**Background**

Glazing and fit-out contractors set heavy panes and ceiling panels inside buildings that no truck crane can enter. Today they do it with hand gangs or scaffolding. They need a tracked mini crane with a vacuum lifter, driven and worked by radio, which also serves as an ordinary small crane. We plan 150 a year.

**Goals**

- Lift 3,000 kg on a hook, at the shortest radius.
- Carry a 600 kg pane on the vacuum lifter out to 5 m from the slewing centre.
- Hold panes upright or flat overhead, swing them sideways by 30 degrees, and turn them from lying to standing in their own plane.
- Set an upright pane with its middle 10 m above the floor.
- Handle ceiling panels of 1.8 x 1.4 m and glass of 3 x 2 m.

**Constraints**

- With the lifter taken off, the crane drives through an opening 850 mm wide and 2,100 mm high.
- Set up for work, it stands within a square of 5.5 m.
- Crane and lifter together weigh no more than 3,500 kg.
- It drives on site ramps of 8 degrees and leaves no marks on finished floors.
- It works outdoors without mains, and indoors without exhaust from a single-phase 230 V, 16 A supply with an IEC 60309 plug.
- If any one vacuum supply fails, what remains must hold twice the pane's weight.
- It must not lift more than its stance can bear. Stop buttons must be in reach at the crane and at the pane.
- EN 13000 applies to the crane and EN 13155 to the lifter.

The maker is a crane builder with cutting, folding, machining, welding and painting in house. Foundries, forges, moulders, platers and the usual trade suppliers of hydraulics, drives and electronics are within reach.

The designer's answer:

**A narrow machine that must stand wide**

The brief pulls two ways. The crane must pass an 850 mm opening, yet hold 600 kg at 5 m. Tracks alone cannot carry that moment, so it works on four legs and only travels on its belts.

Legs of one fixed length lose. At the length I need they would reach about 2.4 m high when folded up, over the door. So each leg has an inner tube that draws out by 770 mm and is pinned in one of three holes. Drawn out at 45 degrees, the soles cover about 4.58 x 4.36 m.

A leg's lift cylinder gives 43 kN m, or 19 kN at a foot 2.24 m away. Half the crane weighs 13.8 kN, so two feet can raise it. At the 54 kN m peak a foot bears 24 kN. That bends the inner tube at the leg's mouth with 24.1 x 1.03 = 25 kN m, or about 290 MPa. In S355 this would leave 1.2 to yield, which is thin, so the tube is of S460: 460 / 290 = 1.6.

The tracks slide out 125 mm a side on solid 50.8 mm bars, for travel where there is room. Each widening cylinder has 15 kN, against the friction of a 130 kg track that hangs free. Both belts together pull 2 x 700 / 0.114 = 12 kN. An 8 degree ramp asks for about 4 kN plus rolling drag.

**Ballast that moves**

A fixed counterweight is simplest. But fixed close in, 600 kg gives up the 600 x 9.81 x 0.5 = 2.9 kN m that 500 mm more of lever would bring, and fixed far out it always sweeps a radius of 0.94 m, also in narrow rooms. So the ballast slides on two bars in sleeves on the column. Run out, it overhangs and presses on the sleeves with about 12 kN in all, so friction asks for about 2.5 kN. Its cylinder has 15.

**Reach from a short boom**

I need about 7 m of stroke. Two stages of 3.5 m would leave a base section of about 4 m. Four stages of 1,770 mm keep it at 2.27 m. A cylinder for each stage would need hoses inside the boom. Instead one cylinder pushes the first section, and leaf chains draw the other three.

With a pane, the lifter and a steep boom, the cylinder bears about four times the 7.6 kN at the nose plus the sections' weight: 37 kN, against 113 kN. Acetal shoes fill the corners between sections, so that the load goes into the webs.

Each section is two folded halves of 4.76 mm steel, S355 in all but the nose, welded at mid height, where bending stress is lowest. The nose section is the weakest. With 600 kg at 6 m it takes about 15 kN m at the third section's mouth. Its modulus is 56,500 mm3, which makes about 265 MPa. In S355 that would be 1.3 to yield. Cranes ask for 1.5, so this section is folded from S460: 460 / 265 = 1.7.

At 6 m the pane puts 600 x 9.81 x 6.29 = 37 kN m on the boom's pin, and boom and lifter add about 21. One luffing cylinder of 100 mm bore gives 196 kN at 250 bar on a lever of at least 474 mm, which is 93 kN m. The controller stops at 60, 45 or 35 kN m, depending on how far the legs are drawn out; 60 also needs the ballast out. It reads each leg's swing, length and ground pressure.

The hook hangs on a 40 mm pin between the second section's cheeks. On the third section, with a steep boom, 3,000 kg would put twice their weight on the first chain set, about 60 kN, and I laid it out for 45. Here it carries about 30 kN and 4 for the sections, at the cost of one stage of hook height. Lugs under the floor would have to clear the shoes' screws and would pull on thin sheet, while the cheeks pull on the webs. The pin bends with 14.7 x 0.073 = 1.07 kN m, or 170 MPa. The boom rest under the first section ends behind the hook, as a longer one would catch it when the boom runs out.

The hook is a bought 3.2 t swivel hook with a safety catch. With its pin, a linch pin and two sleeves that keep it in the middle, it lies in the toolbox while the lifter is on. With the lifter unplugged the crane lifts only in a hook mode, in which the controller keeps the boom far enough out for the load to hang clear of the boom rest: 300 mm a stage at 60 degrees. The hook is then 1.65 m from the boom's pin. That asks for 29.4 x 1.65 = 49 kN m, and about 4 for the boom, under the limit of 60.

The slewing ring is a bought ball ring with an internal gear, and the pinion drives it with 3.3 kN m. On ground 2 degrees out of level, 58 kN m asks for 2.0. Oil and current pass through a rotary union in its middle.

**Holding glass**

The lifter carries eight 300 mm pads on a ladder frame with four short cross arms. A plain cross would need fewer tubes, but the pads in line also suit long, narrow panes. At -0.6 bar a pad pulls 3.2 kN. Two separate circuits serve four pads each, and every pad has a cock. A centred 1.8 x 1.4 m panel covers six of them.

Three axes follow the nose:

- **Swivel, ±40 degrees.** At worst the lifter's arm stands on end. A pane 0.8 m out and the lifter's own weight then ask for about 3.6 kN m at 40 degrees, and 2.8 at 30. The self-locking screw actuator gives 3.7. A grip 100 mm off the pane's middle adds about 0.5, so the controller must stop 600 kg panes at 30 degrees.
- **Tilt, 120 degrees.** The pane's middle lies 0.33 m from the pin: 1.9 kN m, and 2.2 with the frame, against 2.9. An electric actuator is too thick to lie under the arm, so this one is hydraulic.
- **Rotation, 140 degrees.** The worm ring gives 600 N m, so an upright 600 kg pane must be gripped within 100 mm of its middle.

A second hole in the nose drops the lifter by 25 degrees, so that a pane still stands upright with the boom at 65 degrees.

**Making it 150 times a year**

At this volume I build from laser-cut plate, sawn tube and MAG welds, which need no patterns and let a shape change. Holes for the main pins are drilled in line after welding, and the slewing ring's seats are milled after welding. Pins are 42CrMo4, turned, tempered and ground. Bonnet and rear cover are folded from 1.9 mm sheet. The ballast is S235, 152 mm thick.

I buy the diesel and mains power packs, valves, cylinders, track drives, slewing ring, chains, pads and electronics, except for a small relay board in the stop circuit. Either pump can run alone, since each has a check valve.

Hoses leave the valve block through a 130 mm grommet in the rear bulkhead. A spring reel pays two hoses and a cable out to the nose. The stop loop has its own cores through slip ring and reel to a button on the lifter. Stopping never switches off the vacuum.

**Order of work**

The weldments are painted first. The slewing ring and its drive go onto the chassis and the tracks slide in, then tanks and mains motor go in through the bulkheads, which are closed by bolted shear plates. Engine, valves, legs and column follow. The boom is nested from the front, with shims and guide screws to set its play, now and after wear. The lifter's adaptor is pinned into the nose, and the rest is built up on it. To take the lifter off, two pins are drawn and its hoses and cable undone. The hook is then pinned between the second section's cheeks. The bonnet, rear cover and toolbox come off with screws for service.

**Check against the brief**

- **3,000 kg on the hook: met by the sums**, at about 1.36 m from the slewing centre and with the legs and ballast out. Over one leg, its foot bears about 55 / 4 + 43 / 6.1 = 21 kN, under the 24 above. The first chain set carries about 34 kN of the 45 it is laid out for, and breaks at 3 x 67 = 201 kN. It still needs a proof load.
- **600 kg at 5 m: met in strength with the stronger steel.** The limit of 60 kN m allows about 6 m. I estimate it 1.25 under tipping, still to be tested.
- **Upright and overhead, 30 degrees sideways, lying to standing: met**, within the 100 mm grip limit. Overhead work needs the boom at 10 degrees or more. The pads cannot face straight down, so a pane lying on the floor must be stood up first. Whether panes arrive so must be asked of the buyer.
- **Upright pane at 10 m: met**, about 11.0 m with the boom run out at 65 degrees and the lifter in the second hole.
- **Panel and glass sizes: met.** Six pads span 0.98 x 1.56 m, all eight 0.98 x 2.62 m.
- **Opening: met.** It is 750 mm over the tracks and about 790 over the lifter battery's cable loop. It is about 1,935 mm high with the boom at its lowest, and 2,030 with the boom level. It is then more than 3 m long, which small goods lifts will not take.
- **5.5 m square: met** at 4.58 x 4.36 m, or at most 4.9 x 4.7 m over the floor plates.
- **3,500 kg: met at 2,820 kg.** My sum by assemblies comes nearer 3,000, so the first one must be weighed.
- **8 degree ramps: to be tested.** I estimate tipping at 12 to 13 degrees with the boom over the engine, but at 2 degrees with it the other way. The controller therefore frees the tracks only in the first pose.
- **Finished floors: met on stone and tile.** The belts are non-marking. The feet's plain steel soles would scratch, so four loose plates of non-marking polyurethane come with the crane, 300 x 300 x 20 mm, each with a rim that keeps the sole in. On a finished floor one is laid under each foot. Wood and vinyl always need boards under the plates too, as 24 kN on a sole of about 10,000 mm2 is 2.4 MPa and can dent them. These floors stay open until the boards' size is worked out.
- **Work without mains: met**, on the diesel. In what wind a 6 m2 pane may be slewed outdoors is still to be worked out.
- **230 V, 16 A: not shown yet.** At an efficiency of 80% a 3 kW motor alone would draw at least 3,000 / 0.8 / 230 = 16.3 A. The 2.2 kW motor, at a power factor of 0.9, draws 2,200 / 0.8 / 0.9 / 230 = 13.3 A. The charger, at an efficiency of 85% and with its power factor corrected to 0.95, adds 14.4 x 25 / 0.85 / 0.95 / 230 = 1.9 A, which makes 15.2. I order them with limits of 13.5 and 2 A, and their rated currents must still be checked against these. That leaves only 0.5 A, and the motor draws several times more as it starts: its maker must show that this trips no 16 A breaker, or add a soft starter. The smaller pump gives 4.4 L/min at 250 bar, which makes the crane about a quarter slower on mains than 3 kW would.
- **Twice the weight on one vacuum circuit: missed for upright panes over about 320 kg.** Four pads press with 12.8 kN, and at a friction of 0.5 they hold 6.4 kN. A pane that covers only six pads has three on each circuit, and the limit falls to about 240 kg. Heavier upright panes hang on both circuits. For 600 kg each circuit needs eight pads under the pane, which hold 8 x 3.2 x 0.5 = 12.8 kN against 2 x 5.9 = 11.8. That is only 8% over, so the friction must first be measured on wet glass. What the added pads' weight asks of boom, tilt and swivel must be worked out.
- **Driven and worked by radio: met** in layout, with a receiver in the cabinet. The transmitter isn't in the model yet.
- **Load limit and stop buttons: met** in layout, with the three limits above, two buttons on the rear cover and one on the lifter. The limits of 45 and 35 kN m must also be tested against tipping. **EN 13000 and EN 13155: to be tested.**

The model that follows does not have the added suction pads yet. They hold up its release, since the brief sets the hold of one vacuum supply as a constraint. The hook with its pin, linch pin and sleeves, the four floor plates and the radio transmitter are loose parts that the model leaves out, so they must be added to the parts list by hand.

design.py (build123d, millimetres) builds the pieces and their assembly, and ends with product, the parts list, where each made piece names the folder of its shop programs. Its other words: bodies: what moves as one, the first standing still; joins: how the copies of a body hold; joints: a tree, each at 0 in the pose drawn; stops: copies that meet at the end of a range; loops: pins that close a linkage; couples: gears, screws, belts and cables; cables: drawn only; order: each copy with the way it comes from, and how far; show: about six seconds of the product at work; carries: the load of its use; yearly: how many are made in a year; spec: the ratings, loads, sizes and flows of such a product; drives: what moves each axis; tools: tool points with their payload. Part 1 of 5:

FILE: design.py
"""Tracked 3 t spider crane with a three-axis vacuum glass manipulator."""
import math
from contextlib import contextmanager

from build123d import *


# ---- Stock and fits
T2, T3, T5, T6, T8, T10, T13, T16, T19, T51 = 1.9, 3.04, 4.76, 6.35, 7.94, 9.53, 12.7, 15.88, 19.05, 50.8
TUBE_WALL = 5.5
PIN_PLAY = 0.3  # of a loose pin in a cut hole; the main pins' holes are drilled to size, in line, after welding
END_PLAY, CLIP_PLAY = 1, 0.8  # a side in a welded fork, and under a circlip
RUN = 0.1  # a pin is this much under its bush, which closes by half of that when pressed in
PRESS = 0.07  # a bush is this much over its seat
EDGE_BREAK = 0.3  # on cut edges; it is not drawn
WELD_GAP = 0.8  # a side, where a wall is welded in between two folded webs
CLEAR = {3: 3.4, 4: 4.5, 5: 5.5, 6: 6.6, 8: 9, 10: 11, 12: 13.5, 16: 17.5}
CIRCLIP = {12: (11.5, 1.0, 1.1), 20: (19, 1.2, 1.3), 30: (28.6, 1.5, 1.6)}  # DIN 471: groove, ring, groove width
PIN_HEAD = {12: (18, 3), 20: (28, 5), 30: (40, 6)}
HOLDER, HOLDER_PITCH, HOLDER_EDGE = (24, 60), 40, 14  # axle holders after DIN 15058: plate, screws' pitch, and their distance from the edge that enters the pin
PIN_END, PIN_SLOT, PIN_TIP = 12, (5, 6.7), 2  # the slot's depth and width
HOLDER_WAYS = {"swing": 135, "leg": 135, "leg ram": -90, "leg ear": -90, "column": -90, "under boom": 90, "pulley": -90, "swivel": 180, "swivel rod": -135, "hanger": 0, "tilt": 0, "tilt rod": 180}
GREASE_WAY, GREASE_OUT, GREASE_REACH, NIPPLE = 9, 4, 85, (10, 1, 9)  # the nipple's thread, pitch and depth
BUSH = {20: (26, 20, 34, 3), 30: (36, 25, 46, 3.5), 50: (58, 45, 68, 7)}  # seat, length, flange, its thickness
SWING_BUSH, SWING_BOSS = (58, 50, 68, 4), 76
CLINCH = {5: (6.4, 8.7, 2), 6: (8.7, 11, 4)}  # self-clinching nuts: hole, body, height
STANDOFF = {3: (4.2, 10), 5: (7.1, 8)}  # hole, length

# ---- Chassis; the origin lies on the floor under the slew axis
FRAME_Y = 185
INNER_Y = FRAME_Y - T10
BELLY_Z, FLOOR_Z, RAIL_Z, DECK_Z = 196, 345, 420, 860
BAY_Z = 376  # between the bulkheads the floor lies in line with the lower swing lugs, and ties them together
UNDER_DECK = DECK_Z - T19
FRAME_X = (-730, 1240)
DECK_X, DECK_Y, DECK_BULGE = (-383, 683), 190, (135, 254)  # it is wide only under the slew ring, and leaves the legs' lock pins free
DECK_RIBS, RIB_H, TIE_L, TIE_NOTCH = (-268, 255), 70, 190, (50, 62)
# Each bulkhead is a frame that lets the tanks and motors in; the plate that is then bolted over it takes the legs' shear, up to 85 kN
BULKHEADS, DOORWAY_Y, SILL_Z, SHEAR_PLATE_Y = (-320, 600), 132, 325, 168  # their inner faces
SHEAR_BOLT_Y, SHEAR_BOLT_Z, SHEAR_BOLT_COUNT = 149, (361, 769), (6, 7)
BUNDLE_D, BUNDLE_Z, SIDE_WAY_Y, SIDE_WAY_Z = 130, 635, 105, (475, 700)
SERVICE_WINDOW = (90, 600, 300, 220)
HAND_HOLE, HAND_LAP = (365, 450, 415, 545), (32, 20)  # behind the screwed cover beside the cabinet, a hole leads to the oil tank's ports
HAND_SCREWS = [(x, z) for x in (HAND_HOLE[0] - 18, HAND_HOLE[1] + 18) for z in (410, 480, 550)]
REAR_COVER_X, REAR_COVER_Z, REAR_CORNER = -760, 880, 45
REAR_SCREWS = [(-680, 385), (-460, 385), (-402, 800)]
BONNET_SCREWS = [(860, 385), (1200, 385), (702, 725)]
BONNET_FRONT = [(1280, 340), (1280, 450), (1430, 480), (1430, 670), (1545, 670), (1545, 827)]
BONNET_Z, BONNET_LAP = 835, 70
# Cooling air comes in by 740 cm2 of slots in the sides, and leaves by 900 cm2 in the nose; a baffle parts the two at the radiator
SLOT_W, SLOT_PITCH, GRILLE_Y, GRILLE_EDGE, INTAKES, INTAKE_ROWS = 11, 17, 160, 20, [(830, 1000), (1020, 1190)], (530, 10)
RADIATOR, RADIATOR_SEAL = (285, 165, 90, 440), (10, 5)  # its face, half width, bottom and top on the engine
CABINET_X, CABINET_Z = 90, 612
CABINET_W, CABINET_H, CABINET_D, DOOR_LIP = 470, 392, 178, 34
CABINET_SCREWS = [(x, y) for x in (-185, 185) for y in (-150, 150)]
DOOR_SCREWS, DOOR_SCREW_Z = (-70, 70), 162
CABINET_GLAND, GLAND_D = (0, -70), 50
DOOR_Z, DOOR_PLAY, DOOR_SEAL = CABINET_D + 5, 0.5, (10, 4.5)  # the rim squeezes the foam by 30%
BOARD_AT, BOARD_SIZE, BOARD_HOLE_INSET = (-95, 65), (120, 80), 5
BOARD_PLUGS = {"Battery": (-46, 32), "Stop buttons": (-29, 32), "Receiver": (0, 32), "Pump solenoid": (34, 32), "Controller": (-44, -31), "Monitor": (-15, -31), "Head": (14, -31), "Head stop": (30, -31)}
BOARD_HOLES = [(sx * (BOARD_SIZE[0] / 2 - BOARD_HOLE_INSET), sy * (BOARD_SIZE[1] / 2 - BOARD_HOLE_INSET)) for sx in (-1, 1) for sy in (-1, 1)]
# Units on the floor: middle, and the pitches of their four screws
FLOOR_UNITS = {"Valve block": (-645, 120, 270), "Battery": (-455, 140, 240), "Mains motor": (-140, 140, 160), "Oil tank": (240, 308, 80),
               "Fuel tank": (505, 120, 210), "Engine": (955, 300, 290)}
FILTER_AT, RETURN_AT, FILTER_SCREWS, RETURN_HEAD = (20, -103), (-60, -65), [(-45, 0), (45, 0)], 32
OIL_TANK = (280, 260, 315)  # 16 litres above a reserve of 4; with all rods out, which draw 11.6, the level is at 124, 90 above the suction bores
TANK_SEAM, TANK_LAP, TANK_PORTS, TANK_DRAIN, TANK_FILLER = 160, 6, (SIDE_WAY_Y, 26), (-SIDE_WAY_Y, 26), 90
TANK_BAFFLE, RETURN_Z = (250, 95), 45  # the return ends under the lowest level, and a baffle parts it from the suction ports
G_PORT, G_ONE = (26.44, 1.814, 34, 20), (33.25, 2.309, 42, 20)  # ISO 228 pipe threads G3/4 and G1 and their pitches, and their welding sockets' outside and length
G_PUMP, CHECK_L = (16.66, 1.337), 40  # ISO 228 G3/8
PUMP_Y, PUMP_OUTLETS, PUMP_INLETS = 42, {"Mains motor": (160, 125), "Engine": (-240, 160)}, {"Mains motor": (135, 125), "Engine": (-255, 130)}
FUEL_TOP, NECK_D, NECK_WAY, CAP_Z = 356, 40, 46, DECK_Z + 8
FILLERS = {"Oil filler": (FLOOR_UNITS["Oil tank"][0] + TANK_FILLER, BAY_Z + OIL_TANK[2] + G_ONE[3] - T3), "Fuel filler": (FLOOR_UNITS["Fuel tank"][0], BAY_Z + FUEL_TOP)}
CHARGER_AT, CHARGER = (-560, 790), (190, 90)  # inside the rear cover's far wall
UNIT_FOOT, EARTH_AT, EARTH_STUD = 8, (-557, -160), (-70, 700)
CABINET_UNITS = {"Controller": ((105, 45), 150, 110), "Receiver": ((-110, -95), 110, 50)}
STOP_AT, INLET_Z, BONNET_STRAP, BONNET_KNOB = (-610, 40), 700, (1370, 30), (1515, -100)
REAR_SWITCHES = {"Stop button": (80, 790), "Key switch": (80, 690)}  # on the rear face, well under the ballast's sweep

# ---- Tracks
TRACK_Y, TRACK_Z, TRACK_W = 285, 205, 180
SPROCKET_X, IDLER_X, WHEEL_R = -290, 680, 112
BELT_T, TREAD_H, BELT_LINKS = 16, 12, 37
ROLLERS, ROLLER_R = (-90, 100, 290, 480), 45
TRACK_IN = 62
TRACK_OUT, TRACK_BACK, TRACK_END = TRACK_IN + T8, TRACK_IN + T16, -160  # the thick inner plate carries the drive, and an end wall closes the box beside it
TRACK_GRIP = TRACK_OUT + TRACK_BACK
SPROCKET_TEETH, DRIVE_BOLT_R, HUB_BOLT_R = 10, 78, 76
TOOTH, BELT_WINDOW = (26, 12, 12), (36, 22)  # root, tip and height; the windows lie between the belt's steel cores
TENSIONER_X, TENSIONER_Z = 370, 15
SLIDE_Z, SLIDE_BAR, SLIDE_SLEEVE, WIDENING = 250, 50.8, 63.5, 125
SLIDES = {-1: (-120, 420), 1: (-40, 500)}
WIDENERS = {-1: 130, 1: 250}

# ---- Legs: r runs outward from the swing axis
LEG_PIVOTS = {"rear near": (-260, -1, 225), "rear far": (-260, 1, 135), "front near": (560, -1, -45), "front far": (560, 1, 45)}
PIVOT_Y, LUG_Z, LOCK_R, LOCK_D = 300, (365, 735), 75, 20
# The sensor sees the lock pin's tip under the middle hole. The swing plate's tail shuts that hole unless the leg stands at 45 degrees, and a stop screw keeps the tail under it
SWING_TAIL, LOCK_TIP, SWING_SENSOR_Z, SENSOR_GAP = (38, 72), 18, 700, 2
LOCK_AT = LOCK_R * math.sqrt(0.5)
SWING_GAP = SWING_BUSH[3] + END_PLAY / 2
SWING_Z = (LUG_Z[0] + T19 + SWING_GAP, LUG_Z[1] - SWING_GAP)
HOSE_WAY_D, HOSE_WAYS = 40, [(LEG_PIVOTS["rear near"][0] + 20, 560), (LEG_PIVOTS["front near"][0] - 20, 560), (SPROCKET_X, TRACK_Z + 43)]
FORK = 42.6  # half the room between two cheeks
FORK_GRIP = 2 * (FORK + T10)
SWING_STOP = (-SWING_TAIL[1] - 6.05, FORK + T10 + 6.05)
LEG_PIN, LEG_RAM_PIN, LEG_EAR = (336, 350), (255, 810), (1235, 125)
LEG_ANGLE, LEG_RANGE = -4, (-12, 70)
LEG_W, LEG_H, LEG_X = 76.2, 127, (-32, 1212)
LEG_BEVEL, LEG_CAP, LEG_NOTCH_Z = 17, (-14, 24), 36  # the tail is cut back underneath and notched to its cap above, to clear the widened track with the leg down and folded
SHIN_W, SHIN_H, SHIN_X, LEG_TRAVEL, LEG_LOCK = 63.5, 114.3, (64, 1285), 770, 1060
SHIN_HOLES = [(LEG_LOCK - k * LEG_TRAVEL / 2, 0) for k in range(3)]
SHIN_WALL, SHIN_CORNER, FOOT_WALL, BRIDGE_L = 12.7, 19, 9.5, 52
SHIN_STOP, STOP_GROOVE, SLIDER_PROUD, SLIDER_SCREWS = (1010, 25), (11, 6.5), 0.6, [(0, -20), (0, 20)]
HEEL_X, SADDLE_L = SHIN_X[0] - T19, 100  # run out, the shin's steel heel presses down with 50 kN, over a saddle that is welded under the leg
SHIN_ROLLER_R, ROLLER_WAY, SHIN_SENSOR_Z = 16, 36, 41
SHIN_ROLLER = (1185, -SHIN_H / 2 - SHIN_ROLLER_R - 0.05)
FOOT, FOOT_ANGLE = 63.5, 50
FOOT_SLOPE = FOOT_ANGLE - LEG_ANGLE
FOOT_L = (LEG_PIN[1] + SHIN_X[1] * math.sin(math.radians(LEG_ANGLE)) - T10) / math.sin(math.radians(FOOT_SLOPE)) - T8
HANDLE = (9.525, 110, 55, 20)  # rod, span, height, bend
LASHING_EYE, LASHING_X = (9.525, 70, 50, 20), 115
GUARD_Z, GUARD_SCREWS = 54, (-46, -68)

# ---- Slew ring, column and ballast
RING_Z, RING_R, RACE_R, BALL, PILOT = 920, 250, 210, 25, 2  # both rings sit in recesses that are milled after welding
RING_BOLT_R, RING_BOLTS, COLUMN_BOLT_R = 235, 24, 183
COLUMN_BOLTS = [a + b for a in (0, 180) for b in (-24, -8, 8, 24, 60, 90, 120)]
DECK_SEAT, COLUMN_SEAT = (RACE_R - 5, RING_R + 0.1), (150, RACE_R + 0.1)
UNION_R, UNION_BOLT_R, UNION_ARM = 40, 51, [(0, -50), (0, 50)]
MODULE, RING_TEETH, PINION_TEETH, PINION_Z, PINION_W = 5, 64, 17, 868, 35
PINION_X = -MODULE * (RING_TEETH - PINION_TEETH) / 2
MOTOR_PITCH, BACKLASH = 86, 0.1
SPLINES, PINION_BORE, SPLINE_D, SPLINE_W = 8, 32, 38, 6  # ISO 14
COLUMN_Z, COLUMN_IN = RING_Z + T19, 103.5
COLUMN_OUT = COLUMN_IN + T16
COLUMN_WEBS, COLUMN_WAY = (-215, 110), (60, (90, 1150))
BOOM_PIN, LUFF_FOOT = (290, 1725), (-130, 1212)
MODULE_AT, SIGNAL_AT, POWER_AT, COLUMN_UNIT = (75, 1650), (215, 1490), (90, 1370), (160, 130)
POWER_H, POWER_SOCKETS = 50, (86, 87, 25)  # the sockets' faces and height: they lie in the box's walls, as the ballast's battery passes in front of its lid
BALLAST_Z, BALLAST_X, BALLAST_Y, BALLAST_GAP, BALLAST_BACK = 955, (-440, 435), 370, 200, 290
BALLAST_T, BALLAST_TRAVEL = 152.4, 500
TOWER_X, TOWER_Y, TOWER = -75, 285, (410, 160)
GUIDE_Z, GUIDE_X, GUIDE_H = 1030, -740, 88.9
GUIDE_SLEEVE = (66.675, 101.6, 100)  # the guides have 1.7 of play in height, and 4.9 across for the pitch of two weldments
GUIDE_PITCH = 360
GUIDE_CORNER, GUIDE_NOSE = 7, (40, 35)
GUIDE_Y = COLUMN_OUT + GUIDE_SLEEVE[0] / 2
BALLAST_PIN_X, BALLAST_BOLTS = 245, [(0, -25), (0, 25)]
PACK_SCREWS = (380, 100)

# ---- Boom: s runs forward from its pin, h upward
BOOM_ANGLE, LUFF_RANGE, STAGE, TRAVEL_LUFF = 18, (-5, 83), 1770, 35
TAILS, FLOORS, MOUTHS = (-510, -500, -390, -250, -140), (-400, -380, -230, -70, 90), (1760, 1940, 2110, 2250, 2360)  # where roof and floor begin, and the roof ends
LIPS = (1830, *MOUTHS[1:])  # where the floor ends
TAIL_CUT, FLOOR_CUT = 45, 110
WIDTHS = [180 - 22 * k for k in range(5)]
CHEEKS = (T13, T10, T10, T10, T10)
TOPS = [-40 - 19 * k for k in range(5)]
BOTTOMS = [-306 + 19 * k for k in range(5)]
MIDDLES = [(a + b) / 2 for a, b in zip(TOPS, BOTTOMS)]
BOOM_BEND, BOOM_GAP = 9, TOPS[0] - TOPS[1] - T5
# Greased shoes: length, width, and their screws across and along. Run out, the load shoes lie 440 to 500 apart and bear 13 MPa; no screw comes within 5 of a sliding face
SHOES = {"Load shoe": (108, 45, 30, (-22, 0, 22)), "Top shoe": (72, 34, 25, (-24, 24)), "Bottom shoe": (72, 34, 25, (-24, 24))}
SHOE_FOOT, SHOE_LEG, SHOE_RISE, SHOE_END, SHOE_PILOT, SHOE_SEAT, SNUG = 13.7, 4.7, 22, 5, 3.2, 5, 10.5
# The play of 0.5 a side is set on each welded pair, and again after wear: in height by 0 to 3 of shims under the top and bottom shoes, across by guide screws at mouth and tail.
# The shoes' legs stand 1 behind the screws' tips, and the return pins' ends 4.7
SHIMS, SHIM_W, SIDE_PLAY, PIN_PROUD, SPRING_PIN = {"Load shoe": 0, "Top shoe": 1.52, "Bottom shoe": 1.52}, 15, 0.5, 1, (6, 60)
GUIDE_SCREW, GUIDE_TIP, GUIDE_BOSS = (24, 1.5, 35, 42), (20, 5), 40  # thread, pitch, its end, length
SIDE_GUIDES, TAIL_GUIDES = [(lip - 30, -195) for lip in LIPS], [(tail + 68, -151) for tail in TAILS]
# Leaf chains ISO 4347 LH0866, 28 wide and 12 high, 67 kN a strand: the first pair bears 45 kN out and 30 kN back
CHAIN_H, STRAND, OUT_STRANDS, BACK_STRANDS = 12, 31.8, {1: 3, 2: 2, 3: 1}, {1: 2, 2: 1, 3: 1}
PULLEY_R, PULLEY_W, PULLEY_SEAT, SPACER = 42, 31.5, 46, (47.625, 3.4)
RETURN_PLAY = 0.5  # a side, between the return pulleys' lanes and their pinned spacers
PULLEYS = {k: (s, TOPS[k] - T5 - BOOM_GAP / 2 + PULLEY_R) for k, s in enumerate((1820, 1995, 2170), 1)}
RETURNS = {k: (s, BOTTOMS[k] - BOOM_GAP / 2 + PULLEY_R) for k, s in enumerate((-320, -160, 0), 1)}
# Tensioners, by their strands: the yoke's depth, and its two bolts. The chains' pull bends it to 130 MPa at most, and it can be drawn 14 nearer to its bridge
YOKES, DRAW_GAP, COMB, YOKE_BACK, BRIDGE_EDGE = {1: (26, 12), 2: (26, 12), 3: (36, 16)}, 25, 19, 41, 20
DRAW = {count: depth + DRAW_GAP for count, (depth, _) in YOKES.items()}
BRIDGES = {k: s - YOKE_BACK - DRAW[OUT_STRANDS[k]] for k, (s, _) in PULLEYS.items()}
ANCHOR_L, ANCHOR_AHEAD, ANCHOR_BACK, ANCHOR_SCREWS = 70, 150, 60, (-20, 4)
LUFF_EYE = (1700, -475)
TELE_H, TELE_FOOT, TELE_EYE, TELE_SADDLE = -362, -270, 1880, 1620
TELE_FORK, SADDLE_Y, CAP_BOLT_Y, CAP_H, SADDLE_TAP = 63.5, 76, 62, 30, 28  # the lugs stand under the webs
HOOK_PIN, HOOK_AT = 40, (MOUTHS[2] - 48, -372)  # in the second section's cheeks; hook and pin lie in the toolbox while the lifter is on
REEL_AT, REEL_R, REEL_PITCH = (975, -121), 215, (490, 40)
REEL_CORE, REEL_FULL = 150, 192  # four layers of two turns hold 8.7 m of the three lines, for the boom's 7.08 of stroke
SENSOR_REEL, GUIDE_ROLLER, REEL_STAND_Y, WIRE_R, WIRE_SCREWS = (1234, 183), (1075, 249), 32, 95, [(0, -25), (0, 25)]
ROPE_GUARD, GUARD_FOOT, GUARD_LEAN = (9.525, 2 * (REEL_STAND_Y + T6) + 9.525, 300, 30), (1082, -30), 37
LINE_GUIDE, LINE_Y, LINE_H, LINE_PITCH, GUIDE_BACK = (6.35, 56, 72, 15), 122, -125, 15, 22  # rod, span, height, bend; and where the lines to the head run
LINE_CLAMP, CLAMP_SCREWS, WIRE_END, ROOF_CLAMPS = (2320, -85), (-24, 24), (2370, 5, 35), [(760, 52), (1500, 52)]
ANGLE_SENSOR, WORK_LAMP, LIFTING_EYE = ((1625, -200), 60, 90), (1690, -335), (935, 150, 155, 90)  # eye: place, width, height, hole
REST = (15.875, 1800, 1975, -470, -20)  # rod, from, to, height, slope; it ends behind the hook
TAIL_HOLES, PIPE_CLIPS = [(-398, -250), (-420, -212)], (850, 1080)
NOSE_ANGLE, HEAD_AT, NOSE_PINS = 18, (2841, -26), (-450, -330)
NOSE_DROP = 25  # pinned in its upper hole, the head holds a pane upright with the boom at 65 degrees

# ---- Manipulator: a runs forward from the adaptor's flange, b upward
ADAPTOR = (88.9, 76.2, -480)
FLANGE_Y, FLANGE_B, FLANGE_T = 67, (-125, 150), T19
FLANGE_BOLTS = [(y, b) for y in (-42, 42) for b in (-75, 80, 132)]
SWIVEL_A, JAW_B, SWIVEL_LEVER, SWIVEL_POST, SWIVEL_RANGE = 95, 98, 150, 510, (-40, 40)
ARM_W, ARM_H, ARM_A, TILT_A = 76.2, 101.6, (50, 630), 590
HANGER_PIN = (-430, -172)
TILT_LEVER, TILT_RANGE = (345, 0), (-112, 8)
HEAD_DRIVER, TILT_SENSOR = ((270, -5), 110, 60), (160, 30)
TILT_WAY = (75, 42)  # the leads to the turn ring pass through the cheek, outside the arm's sweep
TABLE_Z, HUB_X, TABLE_BOLTS = 83, 115, (90, 150)
ROTOR_H, HUB_BOLT_CIRCLE, FRAME_TURN, TURN_RANGE = 68, 55, -6, (-90, 50)
RAIL, RAIL_WALL, RAIL_X, RAIL_L = 50.8, 3, 125, 2400
CROSS_Y, CROSS_PAD_X, MIDDLE_PADS = 395, 340, (630, 1160)
PAD_D, PAD_H, PAD_BOSS = 300, 65, 23.5
TRAY_Y, TRAY_L, TRAY_H, TRAY_SCREWS = 660, 380, 150, (-140, 140)
TRAY_UNITS = {"Vacuum pump": ((-70, -95), 60, 140), "Vacuum tank": ((65, 0), 70, 320), "Vacuum valve": ((-70, 95), 60, 110)}
CLIP_AT, CLIP_REACH = (-124, -176), 22
GRIP, GRIP_KNEE, GRIP_LEAN = (31.75, 750, 2), (115, 95), (52, 105)  # under the tray it bends outward, and so passes the tilt cylinder and the nose at any tilt
PANEL, PANEL_SHIFT = (1370, 1790, 12), (70, -160)


def turned(point, degrees, about=(0, 0)):
    c, s = math.cos(math.radians(degrees)), math.sin(math.radians(degrees))
    return about[0] + point[0] * c - point[1] * s, about[1] + point[0] * s + point[1] * c


def bearing(a, b):
    return math.degrees(math.atan2(b[1] - a[1], b[0] - a[0]))


def grid(dx, dy, at=(0, 0)):
    return [(at[0] + sx * dx / 2, at[1] + sy * dy / 2) for sx in (-1, 1) for sy in (-1, 1)]


def floor_at(x):
    return BAY_Z if BULKHEADS[0] < x < BULKHEADS[1] else FLOOR_Z


def circle(r, count, at=(0, 0), start=0):
    return [turned((r, 0), start + 360 * k / count, at) for k in range(count)]


class Linkage:
    """A cylinder between a fixed foot and the eye of a lever: its length and slope over the lever's range."""

    def __init__(self, foot, pivot, eye, now, limits):
        def state(angle):
            tip = turned(eye, angle, pivot)
            return math.dist(foot, tip), bearing(foot, tip)
        lengths, slopes = zip(*(state(limits[0] + (limits[1] - limits[0]) * k / 40) for k in range(41)))
        self.foot, self.eye = foot, turned(eye, now, pivot)
        self.length, self.slope = state(now)
        self.closed = math.floor(min(lengths)) - 1
        self.stroke = math.ceil(max(lengths)) + 1 - self.closed
        self.swing = [round(min(slopes) - self.slope - 1, 1), round(max(slopes) - self.slope + 1, 1)]
        self.travel = [self.closed - self.length, self.closed + self.stroke - self.length]
        self.range = [limits[0] - now, limits[1] - now]


LEG_RAM = Linkage(LEG_RAM_PIN, LEG_PIN, LEG_EAR, LEG_ANGLE, LEG_RANGE)
LUFF_RAM = Linkage((-LUFF_FOOT[0], LUFF_FOOT[1]), (-BOOM_PIN[0], BOOM_PIN[1]), LUFF_EYE, BOOM_ANGLE, LUFF_RANGE)
SWIVEL_RAM = Linkage((SWIVEL_A - SWIVEL_POST, -SWIVEL_LEVER), (0, 0), (0, -SWIVEL_LEVER), 0, SWIVEL_RANGE)
HEAD_ANGLE = BOOM_ANGLE + NOSE_ANGLE
TILT_RAM = Linkage(HANGER_PIN, (TILT_A, 0), TILT_LEVER, -HEAD_ANGLE, [t - HEAD_ANGLE for t in TILT_RANGE])
# Cylinders: bore, outside, rod, where the gland's face lies, gland, piston
LEG_CYL = (85, 95, 45, LEG_RAM.closed - 85, 30, 25)
LUFF_CYL = (100, 115, 60, LUFF_RAM.closed - 110, 60, 50)
TELE_CYL = (85, 95, 56, 1945, 60, 60)
WIDE_CYL = (40, 50, 25, 300, 30, 25)
BALLAST_CYL = (40, 50, 25, 45, 30, 25)
SWIVEL_CYL = (50, 64, 32, SWIVEL_RAM.closed - 35, 18, 18)
TILT_CYL = (50, 64, 28, TILT_RAM.closed - 32, 33, 30)


# ---- Sketches and features that many pieces share
BASE = (Align.CENTER, Align.CENTER, Align.MIN)
X, Y, UP, BACK, NEAR, DOWN = (1, 0, 0), (0, 1, 0), (0, 0, 1), (-1, 0, 0), (0, -1, 0), (0, 0, -1)


def outline(corners, plane=Plane.XY):
    """A polygon; a third number rounds that corner."""
    if sum(a[0] * b[1] - a[1] * b[0] for a, b in zip(corners, corners[1:] + corners[:1])) < 0:
        corners = corners[::-1]
    with BuildSketch(plane) as sketch:
        Polygon(*[c[:2] for c in corners], align=None)
        for corner in corners:
            if len(corner) > 2:
                fillet(sketch.vertices().sort_by_distance((*corner[:2], 0))[0], corner[2])
    return sketch.sketch


def oblong(x0, x1, y0, y1, r=0, plane=Plane.XY):
    return outline([(x, y, r) if r else (x, y) for x, y in ((x0, y0), (x1, y0), (x1, y1), (x0, y1))], plane)


def folded(path, t, r, plane):
    """The section of a folded sheet: path is one face, and the metal lies to its left."""
    ways = [math.radians(bearing(a, b)) for a, b in zip(path, path[1:])]
    near, far = [], []
    for point, before, after in zip(path, ways[:1] + ways, ways + ways[-1:]):
        turn = (after - before + math.pi) % math.tau - math.pi
        reach, way = t / math.cos(turn / 2), before + turn / 2 + math.pi / 2
        radii = ((r + t,), (r,)) if turn > 0 else ((r,), (r + t,)) if turn < 0 else ((), ())
        near.append((*point, *radii[0]))
        far.append((point[0] + reach * math.cos(way), point[1] + reach * math.sin(way), *radii[1]))
    return outline(near + far[::-1], plane)


def channel(width, height, t, r, plane):
    return folded([(-width / 2, height), (-width / 2, 0), (width / 2, 0), (width / 2, height)], t, r, plane)


def box_section(w, h, wall, x, corner=None):
    corner = corner or 2 * wall
    with BuildSketch(Plane.YZ.offset(x)) as sketch:
        RectangleRounded(w, h, corner)
        RectangleRounded(w - 2 * wall, h - 2 * wall, corner - wall, mode=Mode.SUBTRACT)
    return sketch.sketch


def involute(count, tip, root, thicker):
    """A spur gear's outline, with a tooth on +x."""
    pitch = MODULE * count / 2
    base = pitch * math.cos(math.radians(20))
    unwound = lambda r: math.tan(a := math.acos(min(base / r, 1))) - a
    half = lambda r: math.degrees((math.pi * MODULE / 2 + thicker) / (2 * pitch) + unwound(pitch) - unwound(r))
    low = max(base, root)
    radii = [low + (tip - low) * k / 4 for k in range(5)]
    with BuildSketch() as sketch:
        with BuildLine():
            for k in range(count):
                at, step = 360 * k / count, 360 / count
                rise, fall = ([turned((r, 0), at + way * half(r)) for r in radii] for way in (-1, 1))
                Spline(*rise)
                ThreePointArc(rise[-1], turned((tip, 0), at), fall[-1])
                Spline(*fall[::-1])
                gap = [turned((root, 0), a) for a in (at + half(low), at + step / 2, at + step - half(low))]
                ThreePointArc(*gap)
                if root < low:
                    Line(fall[0], gap[0])
                    Line(gap[2], turned((low, 0), at + step - half(low)))
        make_face()
    return sketch.sketch


def bores(d, points, plane=Plane.XY, depth=None):
    """Holes square to the plane: right through, or so deep into what lies under it."""
    with Locations(*[plane.location * Pos(*p) for p in points]):
        if depth:
            Cylinder(d / 2, depth, align=(Align.CENTER, Align.CENTER, Align.MAX), mode=Mode.SUBTRACT)
        else:
            Hole(d / 2)


def cut(sketch, reach=400):
    extrude(sketch, reach, both=True, mode=Mode.SUBTRACT)


def block(x0, x1, y0, y1, z0, z1, r=0):
    extrude(oblong(x0, x1, y0, y1, r, Plane.XY.offset(z0)), z1 - z0)


def drum(d, start, end, mode=Mode.ADD):
    """A round bar from one point to another."""
    way = Vector(end) - Vector(start)
    with Locations(Plane(start, z_dir=way).location):
        Cylinder(d / 2, way.length, align=BASE, mode=mode)


def spin(profile, mode=Mode.ADD):
    """Revolves (radius, z) corners about z."""
    revolve(outline(profile, Plane.XZ), Axis.Z, mode=mode)


def eye(pin, d, y0, y1, at=(0, 0)):
    drum(d, (at[0], y0, at[1]), (at[0], y1, at[1]))
    drum(pin, (at[0], y0, at[1]), (at[0], y1, at[1]), Mode.SUBTRACT)


def barrel(size, stroke, start):
    bore, outside, rod, face, gland, piston = size
    drum(outside, (start, 0, 0), (face, 0, 0))
    drum(bore, (face - gland - piston - stroke, 0, 0), (face - gland, 0, 0), Mode.SUBTRACT)
    drum(rod + 0.1, (face - gland, 0, 0), (face, 0, 0), Mode.SUBTRACT)


def ram(size, stroke, closed, end):
    """Piston and rod, with the origin where the rod pushes."""
    bore, outside, rod, face, gland, piston = size
    back = face - gland - piston - stroke - closed
    drum(bore - 0.1, (back, 0, 0), (back + piston, 0, 0))
    drum(rod, (back, 0, 0), (end, 0, 0))


def feed_pipe(size, start, end, angle):
    """The steel pipe that leads oil along a barrel to its far end."""
    y, z = turned((size[1] / 2 + 9, 0), angle)
    drum(10, (start, y, z), (end, y, z))
    for x in (start, end):
        drum(20, (x, *turned((size[0] / 2 + 1, 0), angle)), (x, *turned((size[1] / 2 + 16, 0), angle)))


def holder_screws(d):
    return [(d / 2 - PIN_SLOT[0] + HOLDER_EDGE, way * HOLDER_PITCH / 2) for way in (-1, 1)]


def pin_hole(d, at, pivot):
    """A pin's hole, with the tapped holes for its axle holder."""
    bores(d, [at])
    bores(8, [turned(p, HOLDER_WAYS[pivot], at) for p in holder_screws(d)])


def grease_depth(grip):
    return min(round(grip / 2), GREASE_REACH)


def grease_way(top, grip):
    """From the nipple in a pin's end to the room between its bushes."""
    bores(NIPPLE[0], [(0, 0)], Plane.XY.offset(top), NIPPLE[2])
    r, end = GREASE_WAY / 2, -grease_depth(grip) - GREASE_OUT
    spin([(0, top), (r, top), (r, end), (0, end - 0.3 * GREASE_WAY)], Mode.SUBTRACT)
    bores(GREASE_OUT, [(0, -grease_depth(grip))], Plane.XZ)


def plain_pin(d, grip):
    r, tip = (d - RUN) / 2, -grip - PIN_TIP
    with BuildPart() as part:
        spin([(0, tip), (r - 2, tip), (r, tip + 2), (r, PIN_END - 1), (r - 1, PIN_END), (0, PIN_END)])
    return part.part


def held_pin(d, grip, greased=True):
    """The axle holder in its slot keeps it from turning and from wandering."""
    with BuildPart() as part:
        add(plain_pin(d, grip))
        cut(oblong(d / 2 - PIN_SLOT[0], d, 0, PIN_SLOT[1], plane=Plane.XZ))
        if greased:
            grease_way(PIN_END, grip)
    return part.part


def headed_pin(d, grip, greased=False):
    (head, height), (groove, _, width), r = PIN_HEAD[d], CIRCLIP[d], (d - RUN) / 2
    tip = -grip - width - 3
    with BuildPart() as part:
        spin([(0, tip), (r - 1, tip), (r, tip + 1), (r, 0), (head / 2, 0), (head / 2, height - 1), (head / 2 - 1, height), (0, height)])
        spin([(groove / 2, -grip), (d, -grip), (d, -grip - width), (groove / 2, -grip - width)], Mode.SUBTRACT)
        if greased:
            grease_way(height, grip)
    return part.part


def flanged_bush(d, seat, length, flange, thick):
    r = (seat + PRESS) / 2
    with BuildPart() as part:
        spin([(d / 2, -length), (r - 0.5, -length), (r, 1 - length), (r, 0), (flange / 2, 0), (flange / 2, thick), (d / 2 + 0.5, thick), (d / 2, thick - 0.5)])
    return part.part


def sleeve(outside, bore, length):
    r, b, z = outside / 2, bore / 2, length / 2
    with BuildPart() as part:
        spin([(b + 0.5, -z), (r - 0.5, -z), (r, 0.5 - z), (r, z - 0.5), (r - 0.5, z), (b + 0.5, z), (b, z - 0.5), (b, 0.5 - z)])
    return part.part


def round_tube(outside, wall, length):
    with BuildPart() as part:
        Cylinder(outside / 2, length, align=BASE)
        bores(outside - 2 * wall, [(0, 0)])
    return part.part


def box_tube(w, h, wall, x0, x1):
    with BuildPart() as part:
        extrude(box_section(w, h, wall, x0), x1 - x0)
    return part.part


def hoop(rod, span, height, bend):
    """A rod bent to a U, which stands on its two ends."""
    with BuildPart() as part:
        with BuildLine(Plane.XZ):
            FilletPolyline((0, 0), (0, height), (span, height), (span, 0), radius=bend)
        with BuildSketch():
            Circle(rod / 2)
        sweep()
    return part.part


def foot_plate(dx, dy, screw, thick, edge=12):
    block(-dx / 2 - edge, dx / 2 + edge, -dy / 2 - edge, dy / 2 + edge, 0, thick, edge / 2)
    bores(CLEAR[screw], grid(dx, dy))


def ring_seat(radii, z):
    spin([(radii[0], z), (radii[1], z), (radii[1], z + PILOT), (radii[0], z + PILOT)], Mode.SUBTRACT)


def hexagon(flats, z0, z1, mode=Mode.ADD):
    with BuildSketch(Plane.XY.offset(z0)) as sketch:
        RegularPolygon(flats / 2, 6, major_radius=False)
    extrude(sketch.sketch, z1 - z0, mode=mode)


# ---- Chassis
def swing_sensor_x(pivot):
    return pivot - math.copysign(LOCK_AT, pivot)


def make_chassis_side():
    with BuildPart() as part:
        rear, front = DECK_X[0] - 37, DECK_X[1] + 37
        extrude(outline([(-330, BELLY_Z, 20), (720, BELLY_Z, 20), (850, FLOOR_Z - 15, 20), (FRAME_X[1], FLOOR_Z - 15, 10), (FRAME_X[1], RAIL_Z, 10), (front, RAIL_Z, 40),
                         (front, BONNET_Z - 30, 10), (DECK_X[1] - 15, BONNET_Z - 30, 10), (DECK_X[1] - 15, UNDER_DECK), (rear, UNDER_DECK, 10), (rear, RAIL_Z, 40), (FRAME_X[0] + 25, RAIL_Z, 10), (FRAME_X[0] + 25, FLOOR_Z - 15, 10), (rear, FLOOR_Z - 15, 20)]), T10)
        x, z, w, h = SERVICE_WINDOW
        cut(oblong(x - w / 2, x + w / 2, z - h / 2, z + h / 2, 40))
        for x in SLIDES[-1] + SLIDES[1]:
            half = SLIDE_SLEEVE / 2 + 0.1
            cut(oblong(x - half, x + half, SLIDE_Z - half, SLIDE_Z + half, 2 * TUBE_WALL))
        bores(WIDE_CYL[1] + 0.5, [(x, SLIDE_Z) for x in WIDENERS.values()])
        bores(8, [(x + dx, SLIDE_Z) for x in WIDENERS.values() for dx in (-40, 40)] + REAR_SCREWS + BONNET_SCREWS + [(CABINET_X + x, CABINET_Z + z) for x, z in CABINET_SCREWS])
        bores(HOSE_WAY_D, HOSE_WAYS)
        cut(oblong(*HAND_HOLE, 30))
        bores(6, HAND_SCREWS)
        bores(18, [(swing_sensor_x(x), SWING_SENSOR_Z) for x, side, _ in LEG_PIVOTS.values() if side > 0])
    return part.part


def make_hand_hole_cover():
    with BuildPart() as part:
        (x0, x1, z0, z1), (dx, dz) = HAND_HOLE, HAND_LAP
        extrude(oblong(x0 - dx, x1 + dx, z0 - dz, z1 + dz, 8), T2)
        bores(CLEAR[6], HAND_SCREWS)
    return part.part


def floor_plate(x0, x1):
    extrude(oblong(x0, x1, -INNER_Y, INNER_Y), T8)
    screws = [p for x, dx, dy in FLOOR_UNITS.values() for p in grid(dx, dy, (x, 0))] + [(FILTER_AT[0] + dx, FILTER_AT[1]) for dx in (-42, 42)] + [EARTH_AT]
    bores(8, [p for p in screws if x0 < p[0] < x1])


def make_floor():
    with BuildPart() as part:
        floor_plate(*BULKHEADS)
        bores(50, [(-262, y) for y in (-115, 115)])  # hose ways
    return part.part


def make_rear_floor():
    with BuildPart() as part:
        floor_plate(FRAME_X[0] + 10, BULKHEADS[0] - T16)
    return part.part


def make_engine_floor():
    with BuildPart() as part:
        floor_plate(BULKHEADS[1] + T16, FRAME_X[1])
    return part.part


def make_belly_plate():
    with BuildPart() as part:
        extrude(oblong(-320, 710, -INNER_Y, INNER_Y), T6)
        bores(30, [(-250, 0), (640, 0)])  # drains
    return part.part


def shear_bolts():
    (low, high), (columns, rows) = SHEAR_BOLT_Z, SHEAR_BOLT_COUNT
    return [(SHEAR_BOLT_Y * (2 * i / (columns - 1) - 1), low + (high - low) * j / (rows - 1)) for i in range(columns) for j in range(rows) if i in (0, columns - 1) or j in (0, rows - 1)]


def make_bulkhead():
    with BuildPart() as part:
        extrude(oblong(-INNER_Y, INNER_Y, SILL_Z, UNDER_DECK), T16)
        cut(outline([(-DOORWAY_Y, BAY_Z, 8), (DOORWAY_Y, BAY_Z, 8), (DOORWAY_Y, LUG_Z[1], 20), (-DOORWAY_Y, LUG_Z[1], 20)]))
        bores(12, shear_bolts())
    return part.part


def make_shear_plate():
    """Its seat is left bare, so that the screws hold it by friction."""
    with BuildPart() as part:
        extrude(oblong(-SHEAR_PLATE_Y, SHEAR_PLATE_Y, FLOOR_Z + 0.5, SHEAR_BOLT_Z[1] + 20, 10), T10)
        bores(CLEAR[12], shear_bolts())
        bores(BUNDLE_D, [(0, BUNDLE_Z)])
        bores(HOSE_WAY_D, [(side * SIDE_WAY_Y, z) for side in (-1, 1) for z in SIDE_WAY_Z])
    return part.part


def make_lug_tie():
    """It takes the upper lugs' thrust across the chassis."""
    with BuildPart() as part:
        extrude(oblong(0, TIE_L, -INNER_Y, INNER_Y), T19)
        cut(oblong(TIE_L - TIE_NOTCH[0], TIE_L + 50, -TIE_NOTCH[1], TIE_NOTCH[1], 15))
        bores(NECK_WAY, [(BULKHEADS[1] - FILLERS["Fuel filler"][0], 0)])
    return part.part


def make_deck_rib():
    with BuildPart() as part:
        extrude(oblong(-INNER_Y, INNER_Y, UNDER_DECK - RIB_H, UNDER_DECK), T13)
    return part.part


def deck_blank():
    with BuildPart() as part:
        (rear, front), (x, y) = DECK_X, DECK_BULGE
        edge = [(rear, DECK_Y, 10), (-x - 65, DECK_Y, 40), (-x, y, 60), (x, y, 60), (x + 65, DECK_Y, 40), (front, DECK_Y, 10)]
        extrude(outline(edge + [(a, -b, r) for a, b, r in edge[::-1]]), T19)
        bores(2 * UNION_R + 0.3, [(0, 0)])
        bores(8, circle(UNION_BOLT_R, 4, start=45))
        bores(60.3, [(PINION_X, 0)])
        bores(12, circle(RING_BOLT_R, RING_BOLTS))
        bores(10, grid(MOTOR_PITCH, MOTOR_PITCH, (PINION_X, 0)))
        bores(NECK_WAY, [(x, 0) for x, _ in FILLERS.values()])
    return part.part


def make_deck():
    with BuildPart() as part:
        add(deck_blank())
        ring_seat(DECK_SEAT, T19 - PILOT)
    return part.part


def make_swing_lug():
    """+x points along the chassis toward its middle, +y toward the chassis."""
    with BuildPart() as part:
        root = PIVOT_Y - FRAME_Y
        extrude(outline([(-108, root), (-78, -74, 28), (70, -74, 55), (102, -10, 20), (102, root)]), T19)
        pin_hole(50, (0, 0), "swing")
        bores(12, [SWING_STOP])
        bores(LOCK_D + 0.5, [turned((LOCK_R, 0), a) for a in (0, 45, 90)])
    return part.part


def make_slide_sleeve():
    return box_tube(SLIDE_SLEEVE, SLIDE_SLEEVE, TUBE_WALL, -FRAME_Y - 8, FRAME_Y + 8)


def make_rear_cover():
    with BuildPart() as part:
        y, x, front = FRAME_Y + T2, REAR_COVER_X, DECK_X[0] - 2
        path = [(front, y), (x + REAR_CORNER, y), (x, y - REAR_CORNER), (x, REAR_CORNER - y), (x + REAR_CORNER, -y), (front, -y)]
        extrude(folded(path, T2, 2.5, Plane.XY.offset(FLOOR_Z - 15)), REAR_COVER_Z - T2 - FLOOR_Z + 15)
        bores(CLEAR[8], REAR_SCREWS, Plane.XZ)
        wall = Plane.YZ.offset(x + 10)
        bores(50, [(0, INLET_Z)], wall, 20)
        bores(CLEAR[5], grid(56, 56, (0, INLET_Z)), wall, 20)
        bores(5, [EARTH_STUD], wall, 20)
        bores(22.3, REAR_SWITCHES.values(), wall, 20)  # IEC 60947 switches
        bores(STANDOFF[5][0], grid(*CHARGER, CHARGER_AT), Plane.XZ.offset(10 - y), 20)
    return part.part


def make_rear_lid():
    with BuildPart() as part:
        y, x, front = FRAME_Y + T2, REAR_COVER_X, DECK_X[0] - 2
        extrude(outline([(front, y), (x + REAR_CORNER, y, 4.4), (x, y - REAR_CORNER, 4.4), (x, REAR_CORNER - y, 4.4), (x + REAR_CORNER, -y, 4.4), (front, -y)]), T2)
        bores(22.3, [STOP_AT])  # IEC 60947 button
    return part.part


def make_bonnet_side():
    with BuildPart() as part:
        rear = DECK_X[1] + 2
        extrude(outline([(rear, BONNET_FRONT[0][1]), *[(x + 4, z - 4 * (0 < k < 5), 5) for k, (x, z) in enumerate(BONNET_FRONT)], (rear, BONNET_FRONT[-1][1])]), T2)
        bores(CLEAR[8], BONNET_SCREWS)
        low, rows = INTAKE_ROWS
        for x0, x1 in INTAKES:
            for z in range(low, low + rows * SLOT_PITCH, SLOT_PITCH):
                cut(oblong(x0, x1, z, z + SLOT_W, SLOT_W / 2 - 0.1))
    return part.part


def make_bonnet_front():
    with BuildPart() as part:
        extrude(folded(BONNET_FRONT, T2, 2.5, Plane.XZ), FRAME_Y, both=True)
        for (x0, z0), (x1, z1) in zip(BONNET_FRONT[1:], BONNET_FRONT[2:]):  # a grille in each face of the nose
            face = Plane(((x0 + x1) / 2, 0, (z0 + z1) / 2), Y, (z1 - z0, 0, x0 - x1))
            rows = int((math.hypot(x1 - x0, z1 - z0) - 2 * GRILLE_EDGE - SLOT_W) / SLOT_PITCH) + 1
            for k in range(rows):
                middle = (k - (rows - 1) / 2) * SLOT_PITCH
                cut(oblong(-GRILLE_Y, GRILLE_Y, middle - SLOT_W / 2, middle + SLOT_W / 2, SLOT_W / 2 - 0.1, face), 5)
    return part.part


def radiator_frame(inset):
    _, y, low, high = RADIATOR
    return oblong(inset - y, y - inset, FLOOR_Z + low + inset, FLOOR_Z + high - inset, 8)


def make_radiator_baffle():
    with BuildPart() as part:
        low, top = BONNET_FRONT[0][1], BONNET_Z - T2
        extrude(outline([(-FRAME_Y, low), (FRAME_Y, low), (FRAME_Y, top, 5), (-FRAME_Y, top, 5)]), T2)
        cut(radiator_frame(RADIATOR_SEAL[0]))
    return part.part


def make_radiator_seal():
    with BuildPart() as part:
        extrude(radiator_frame(0), RADIATOR_SEAL[1])
        cut(radiator_frame(RADIATOR_SEAL[0]))
    return part.part


def make_bonnet_lid():
    with BuildPart() as part:
        y, rear = FRAME_Y + 2 * T2, DECK_X[1] + 2
        path = [(y, BONNET_Z - BONNET_LAP), (y, BONNET_Z), (-y, BONNET_Z), (-y, BONNET_Z - BONNET_LAP)]
        extrude(folded(path, T2, 5, Plane.YZ.offset(rear)), BONNET_FRONT[-1][0] + 4 - rear)
        bores(44, [(FLOOR_UNITS["Engine"][0] + 150, 110)])  # exhaust
        bores(CLINCH[6][0], [BONNET_KNOB])
    return part.part


def make_bonnet_knob():
    with BuildPart() as part:
        spin([(0, -8), (3, -8), (3, 0), (7, 0), (9, 40, 4), (0, 40)])
    return part.part


def make_bonnet_strap():
    """It covers the seam behind the bonnet's nose."""
    with BuildPart() as part:
        y, top, low = FRAME_Y + 3 * T2, BONNET_Z + T2, BONNET_FRONT[3][1]
        extrude(folded([(y, low), (y, top), (-y, top), (-y, low)], T2, 5 + T2, Plane.YZ.offset(BONNET_STRAP[0])), BONNET_STRAP[1])
    return part.part


def make_cabinet():
    with BuildPart() as part:
        extrude(channel(CABINET_W, CABINET_D, T3, 4, Plane.XZ), CABINET_H / 2, both=True)
        bores(CLEAR[8], CABINET_SCREWS)
        bores(GLAND_D, [CABINET_GLAND])
        bores(STANDOFF[5][0], [p for at, dx, dy in CABINET_UNITS.values() for p in grid(dx, dy, at)])
        bores(STANDOFF[3][0], [(BOARD_AT[0] + x, BOARD_AT[1] + y) for x, y in BOARD_HOLES])
        bores(CLINCH[6][0], [(y, DOOR_SCREW_Z) for y in DOOR_SCREWS], Plane.YZ)
    return part.part


def make_cabinet_end():
    """Welded tight all round."""
    with BuildPart() as part:
        x = CABINET_W / 2 - T3
        extrude(outline([(-x, T3, 4), (x, T3, 4), (x, CABINET_D), (-x, CABINET_D)]), T3)
    return part.part


def make_door_seal():
    with BuildPart() as part:
        (width, thick), x, y = DOOR_SEAL, CABINET_W / 2 - 0.5, CABINET_H / 2 - 0.5
        block(-x, x, -y, y, T2, T2 + thick)
        cut(oblong(width - x, x - width, width - y, y - width))
    return part.part


def make_cabinet_door():
    with BuildPart() as part:
        w, h, corner = CABINET_W + 2 * (T2 + DOOR_PLAY), CABINET_H + 2 * (T2 + DOOR_PLAY), T2 + 2.5 + 1
        extrude(channel(w, DOOR_LIP, T2, 2.5, Plane.XZ), h / 2 - corner, both=True)
        extrude(channel(h, DOOR_LIP, T2, 2.5, Plane.YZ), w / 2 - corner, both=True)
        bores(CLEAR[6], [(y, DOOR_Z - DOOR_SCREW_Z) for y in DOOR_SCREWS], Plane.YZ)
    return part.part


def make_relay_board():
    with BuildPart() as part:
        w, h = BOARD_SIZE
        extrude(oblong(-w / 2, w / 2, -h / 2, h / 2), 1.6)
        bores(3.2, BOARD_HOLES)
    return part.part


def make_tank_shell():
    with BuildPart() as part:
        length, width, _ = OIL_TANK
        end, foot = length / 2 + TANK_LAP, length / 2 + 28
        extrude(channel(width, TANK_SEAM, T3, 4, Plane.YZ), foot, both=True)
        for way in (-1, 1):
            cut(outline([(way * end, TANK_SEAM + 1), (way * end, 60), (way * (foot + 1), 35), (way * (foot + 1), TANK_SEAM + 1)], Plane.XZ))
        bores(CLEAR[8], grid(*FLOOR_UNITS["Oil tank"][1:]))
    return part.part


def make_tank_hood():
    with BuildPart() as part:
        length, width, height = OIL_TANK
        extrude(channel(width, height - TANK_SEAM, T3, 4, Plane.YZ), length / 2 + TANK_LAP, both=True)
        bores(60.5, [(RETURN_AT[0], -RETURN_AT[1])])
        bores(G_ONE[2] + 0.2, [(TANK_FILLER, 0)])
    return part.part


def make_tank_baffle():
    with BuildPart() as part:
        length, height = TANK_BAFFLE
        extrude(outline([(-length / 2, 0), (length / 2, 0), (length / 2, height, 10), (-length / 2, height, 10)]), T3)
    return part.part


def tank_end(*ports):
    with BuildPart() as part:
        _, width, height = OIL_TANK
        extrude(oblong(T3 - width / 2, width / 2 - T3, T3, height - T3, 4), T3)
        bores(G_PORT[2] + 0.2, ports)
    return part.part


def make_tank_back():
    return tank_end(TANK_PORTS)


def make_tank_front():
    return tank_end(TANK_PORTS, TANK_DRAIN)


def weld_socket(thread, pitch, outside, length):
    return round_tube(outside, (outside - thread) / 2, length)


def make_port_socket():
    return weld_socket(*G_PORT)

def make_filler_socket():
    return weld_socket(*G_ONE)


def make_hose_tail():
    with BuildPart() as part:
        hexagon(32, 0, 9)
        spin([(0, -14), (G_PORT[0] / 2, -14), (G_PORT[0] / 2, 0), (11, 9), (11, 24), (0, 24)])
        bores(18, [(0, 0)])
    return part.part


def make_check_valve():
    with BuildPart() as part:
        hexagon(22, 0, CHECK_L - 10)
        spin([(0, -12), (G_PUMP[0] / 2, -12), (G_PUMP[0] / 2, 0), (8, CHECK_L - 10), (8, CHECK_L), (0, CHECK_L)])
    return part.part


def make_drain_plug():
    with BuildPart() as part:
        spin([(0, -14), (G_PORT[0] / 2, -14), (G_PORT[0] / 2, 0), (16, 0), (16, 4), (0, 4)])
        hexagon(12, -4, 4, Mode.SUBTRACT)
    return part.part


def filler(foot):
    """A neck from a tank up through the deck, with its cap."""
    with BuildPart() as part:
        r, top = NECK_D / 2, CAP_Z - foot
        spin([(14, -15), (G_ONE[0] / 2, -15), (G_ONE[0] / 2, 0), (r, 0), (r, top), (30, top), (30, top + 26, 6), (0, top + 26), (0, top + 20), (14, top + 20)])
    return part.part


def make_oil_filler():
    return filler(FILLERS["Oil filler"][1])


def make_fuel_filler():
    return filler(FILLERS["Fuel filler"][1])


def make_filter_flange():
    with BuildPart() as part:
        extrude(oblong(-60, 60, -45, 45, 20), T10)
        bores(60.5, [(0, 0)])
        bores(6, FILTER_SCREWS)
    return part.part


def pump_ports(piece, way):
    """The gear pump's tapped outlet, and its suction elbow, which points that way."""
    x, z = PUMP_INLETS[piece]
    corner = Vector(x, SIDE_WAY_Y, z)
    drum(32, (x, PUMP_Y, z), (x, SIDE_WAY_Y + 16, z))
    drum(26, corner, corner + Vector(way) * 25)
    bores(G_PUMP[0], [PUMP_OUTLETS[piece]], Plane.XZ.offset(PUMP_Y), 15)


def make_engine():
    with BuildPart() as part:
        foot_plate(*FLOOR_UNITS["Engine"][1:], 8, UNIT_FOOT)
        block(-170, 170, -95, 95, 8, 330, 20)  # sump and block
        block(-150, 150, -70, 70, 330, 420, 25)  # head and rocker cover
        drum(270, (-220, 0, 160), (-170, 0, 160))  # flywheel housing
        block(-310, -220, -PUMP_Y, PUMP_Y, 110, 205, 6)  # gear pump
        pump_ports("Engine", BACK)
        drum(80, (-150, -130, 200), (10, -130, 200))  # starter
        drum(110, (40, -105, 320), (160, -105, 320))  # alternator
        drum(100, (-120, 110, 370), (175, 110, 370))  # silencer
        drum(36, (150, 110, 370), (150, 110, 530))
        drum(260, (170, 0, 260), (235, 0, 260))  # fan cowl
        face, y, low, high = RADIATOR
        block(235, face, -y, y, low, high)
    return part.part


def make_mains_motor():
    with BuildPart() as part:
        foot_plate(*FLOOR_UNITS["Mains motor"][1:], 8, UNIT_FOOT)
        block(-50, 50, -50, 50, UNIT_FOOT, 60)
        with BuildSketch(Plane.YZ.offset(-170)):
            with Locations((0, 125)):
                Circle(58)
                with PolarLocations(62, 20):
                    Rectangle(14, 5)
        extrude(amount=290)
        block(-40, 60, -45, 45, 180, 235, 8)  # terminal box
        block(115, 215, -PUMP_Y, PUMP_Y, 83, 167, 4)  # gear pump
        pump_ports("Mains motor", DOWN)
    return part.part


def make_valve_block():
    with BuildPart() as part:
        foot_plate(*FLOOR_UNITS["Valve block"][1:], 8, UNIT_FOOT)
        block(-42, 42, -160, 160, UNIT_FOOT, 130, 4)
        for k in range(8):  # seven spools and the pump valve
            drum(36, (0, 40 * k - 140, 130), (0, 40 * k - 140, 215))
    return part.part


def make_battery():
    with BuildPart() as part:
        foot_plate(*FLOOR_UNITS["Battery"][1:], 8, UNIT_FOOT, 17)
        block(-87, 87, -103, 103, 6, 176, 8)
        for y in (-75, 75):
            drum(18, (-55, y, 176), (-55, y, 195))
    return part.part


def make_fuel_tank():
    with BuildPart() as part:
        foot_plate(*FLOOR_UNITS["Fuel tank"][1:], 8, UNIT_FOOT)
        block(-85, 85, -90, 90, 6, 350, 20)
        drum(50, (0, 0, 350), (0, 0, FUEL_TOP))
        bores(G_ONE[0], [(0, 0)], Plane.XY.offset(FUEL_TOP), 22)
    return part.part


def make_pressure_filter():
    with BuildPart() as part:
        block(-52, 52, -20, 20, 0, 8, 6)
        drum(56, (0, 0, 8), (0, 0, 70))
        bores(CLEAR[8], [(-42, 0), (42, 0)])
    return part.part


def make_return_filter():
    with BuildPart() as part:
        block(-55, 55, -35, 35, 0, 8, 20)
        drum(60, (0, 0, -90), (0, 0, RETURN_HEAD))
        drum(25, (0, 0, RETURN_Z - OIL_TANK[2] - T10), (0, 0, -90))  # drop pipe
        bores(CLEAR[6], FILTER_SCREWS)
    return part.part


def electronics_case(dx, dy, height):
    foot_plate(dx, dy, 5, 5, 8)
    block(8 - dx / 2, dx / 2 - 8, -dy / 2 - 8, dy / 2 + 8, 4, height, 6)


def electronics(dx, dy, height):
    with BuildPart() as part:
        electronics_case(dx, dy, height)
        block(-25, 25, -12, 12, height, height + 14, 4)  # keyed socket
    return part.part


def make_controller():
    return electronics(*CABINET_UNITS["Controller"][1:], 45)


def make_receiver():
    return electronics(*CABINET_UNITS["Receiver"][1:], 40)


def make_mains_charger():
    return electronics(*CHARGER, 65)


def make_stop_button():
    with BuildPart() as part:
        spin([(0, -45), (11, -45), (11, 0), (30, 0), (30, 3), (14, 5), (14, 22), (22, 24), (22, 32), (12, 38), (0, 38)])
    return part.part


def make_key_switch():
    with BuildPart() as part:
        spin([(0, -45), (11, -45), (11, 0), (15, 0), (15, 12), (0, 12)])
        block(-12, 12, -2, 2, 12, 34, 1.5)
    return part.part


def make_button_nut():
    return round_tube(30, 4, 6)


def make_mains_inlet():
    with BuildPart() as part:
        block(-36, 36, -36, 36, -8, 0, 6)
        drum(49, (0, 0, -50), (0, 0, 14))
        bores(43, [(0, 0)], Plane.XY.offset(14), 37)  # IEC 60309, 16 A
        bores(5, grid(56, 56))
    return part.part


# ---- Tracks: z runs up from the wheels' axis
ROLLER_Z = ROLLER_R - WHEEL_R


def track_plate(rear, thick):
    scallops = [p for x in ROLLERS for p in ((x - 55, -68, 10), (x - 25, -96, 15), (x + 25, -96, 15), (x + 55, -68, 10))]
    extrude(outline([*rear, *scallops, (600, -68, 20), (640, -35, 20), (IDLER_X + 45, -35, 20), (IDLER_X + 45, 35, 20), (640, 35, 20), (590, 88, 20)]), thick)
    bores(20 + PIN_PLAY, [(x, ROLLER_Z) for x in ROLLERS])
    cut(oblong(IDLER_X - 25, IDLER_X + 25, -10.15, 10.15, 10.1))


def make_track_outer_plate():
    with BuildPart() as part:
        track_plate([(-170, 88, 20), (-170, -68, 10)], T8)
        bores(30, [(x, SLIDE_Z - TRACK_Z) for x in WIDENERS.values()])  # for a key and the grease gun
    return part.part


def make_track_inner_plate():
    with BuildPart() as part:
        track_plate([(SPROCKET_X + 60, 88, 30), (SPROCKET_X + 40, 100, 30), (SPROCKET_X - 100, 100, 98), (SPROCKET_X - 100, -100, 98), (SPROCKET_X + 50, -100, 30), (SPROCKET_X + 100, -68, 30)], T16)
        bores(120.3, [(SPROCKET_X, 0)])
        bores(CLEAR[10], circle(DRIVE_BOLT_R, 6, (SPROCKET_X, 0)))
        bores(CLEAR[12], [(x, SLIDE_Z - TRACK_Z) for x in WIDENERS.values()])
    return part.part


def make_track_top_plate():
    with BuildPart() as part:
        extrude(oblong(TRACK_END - 5, 540, -TRACK_IN, TRACK_IN), T6)
    return part.part


def make_tensioner_wall():
    with BuildPart() as part:
        extrude(oblong(-TRACK_IN, TRACK_IN, -40, 74), T13)
        bores(30.5, [(0, TENSIONER_Z)])
    return part.part


def make_track_end_wall():
    with BuildPart() as part:
        extrude(oblong(-TRACK_IN, TRACK_IN, -60, 74), T13)
    return part.part
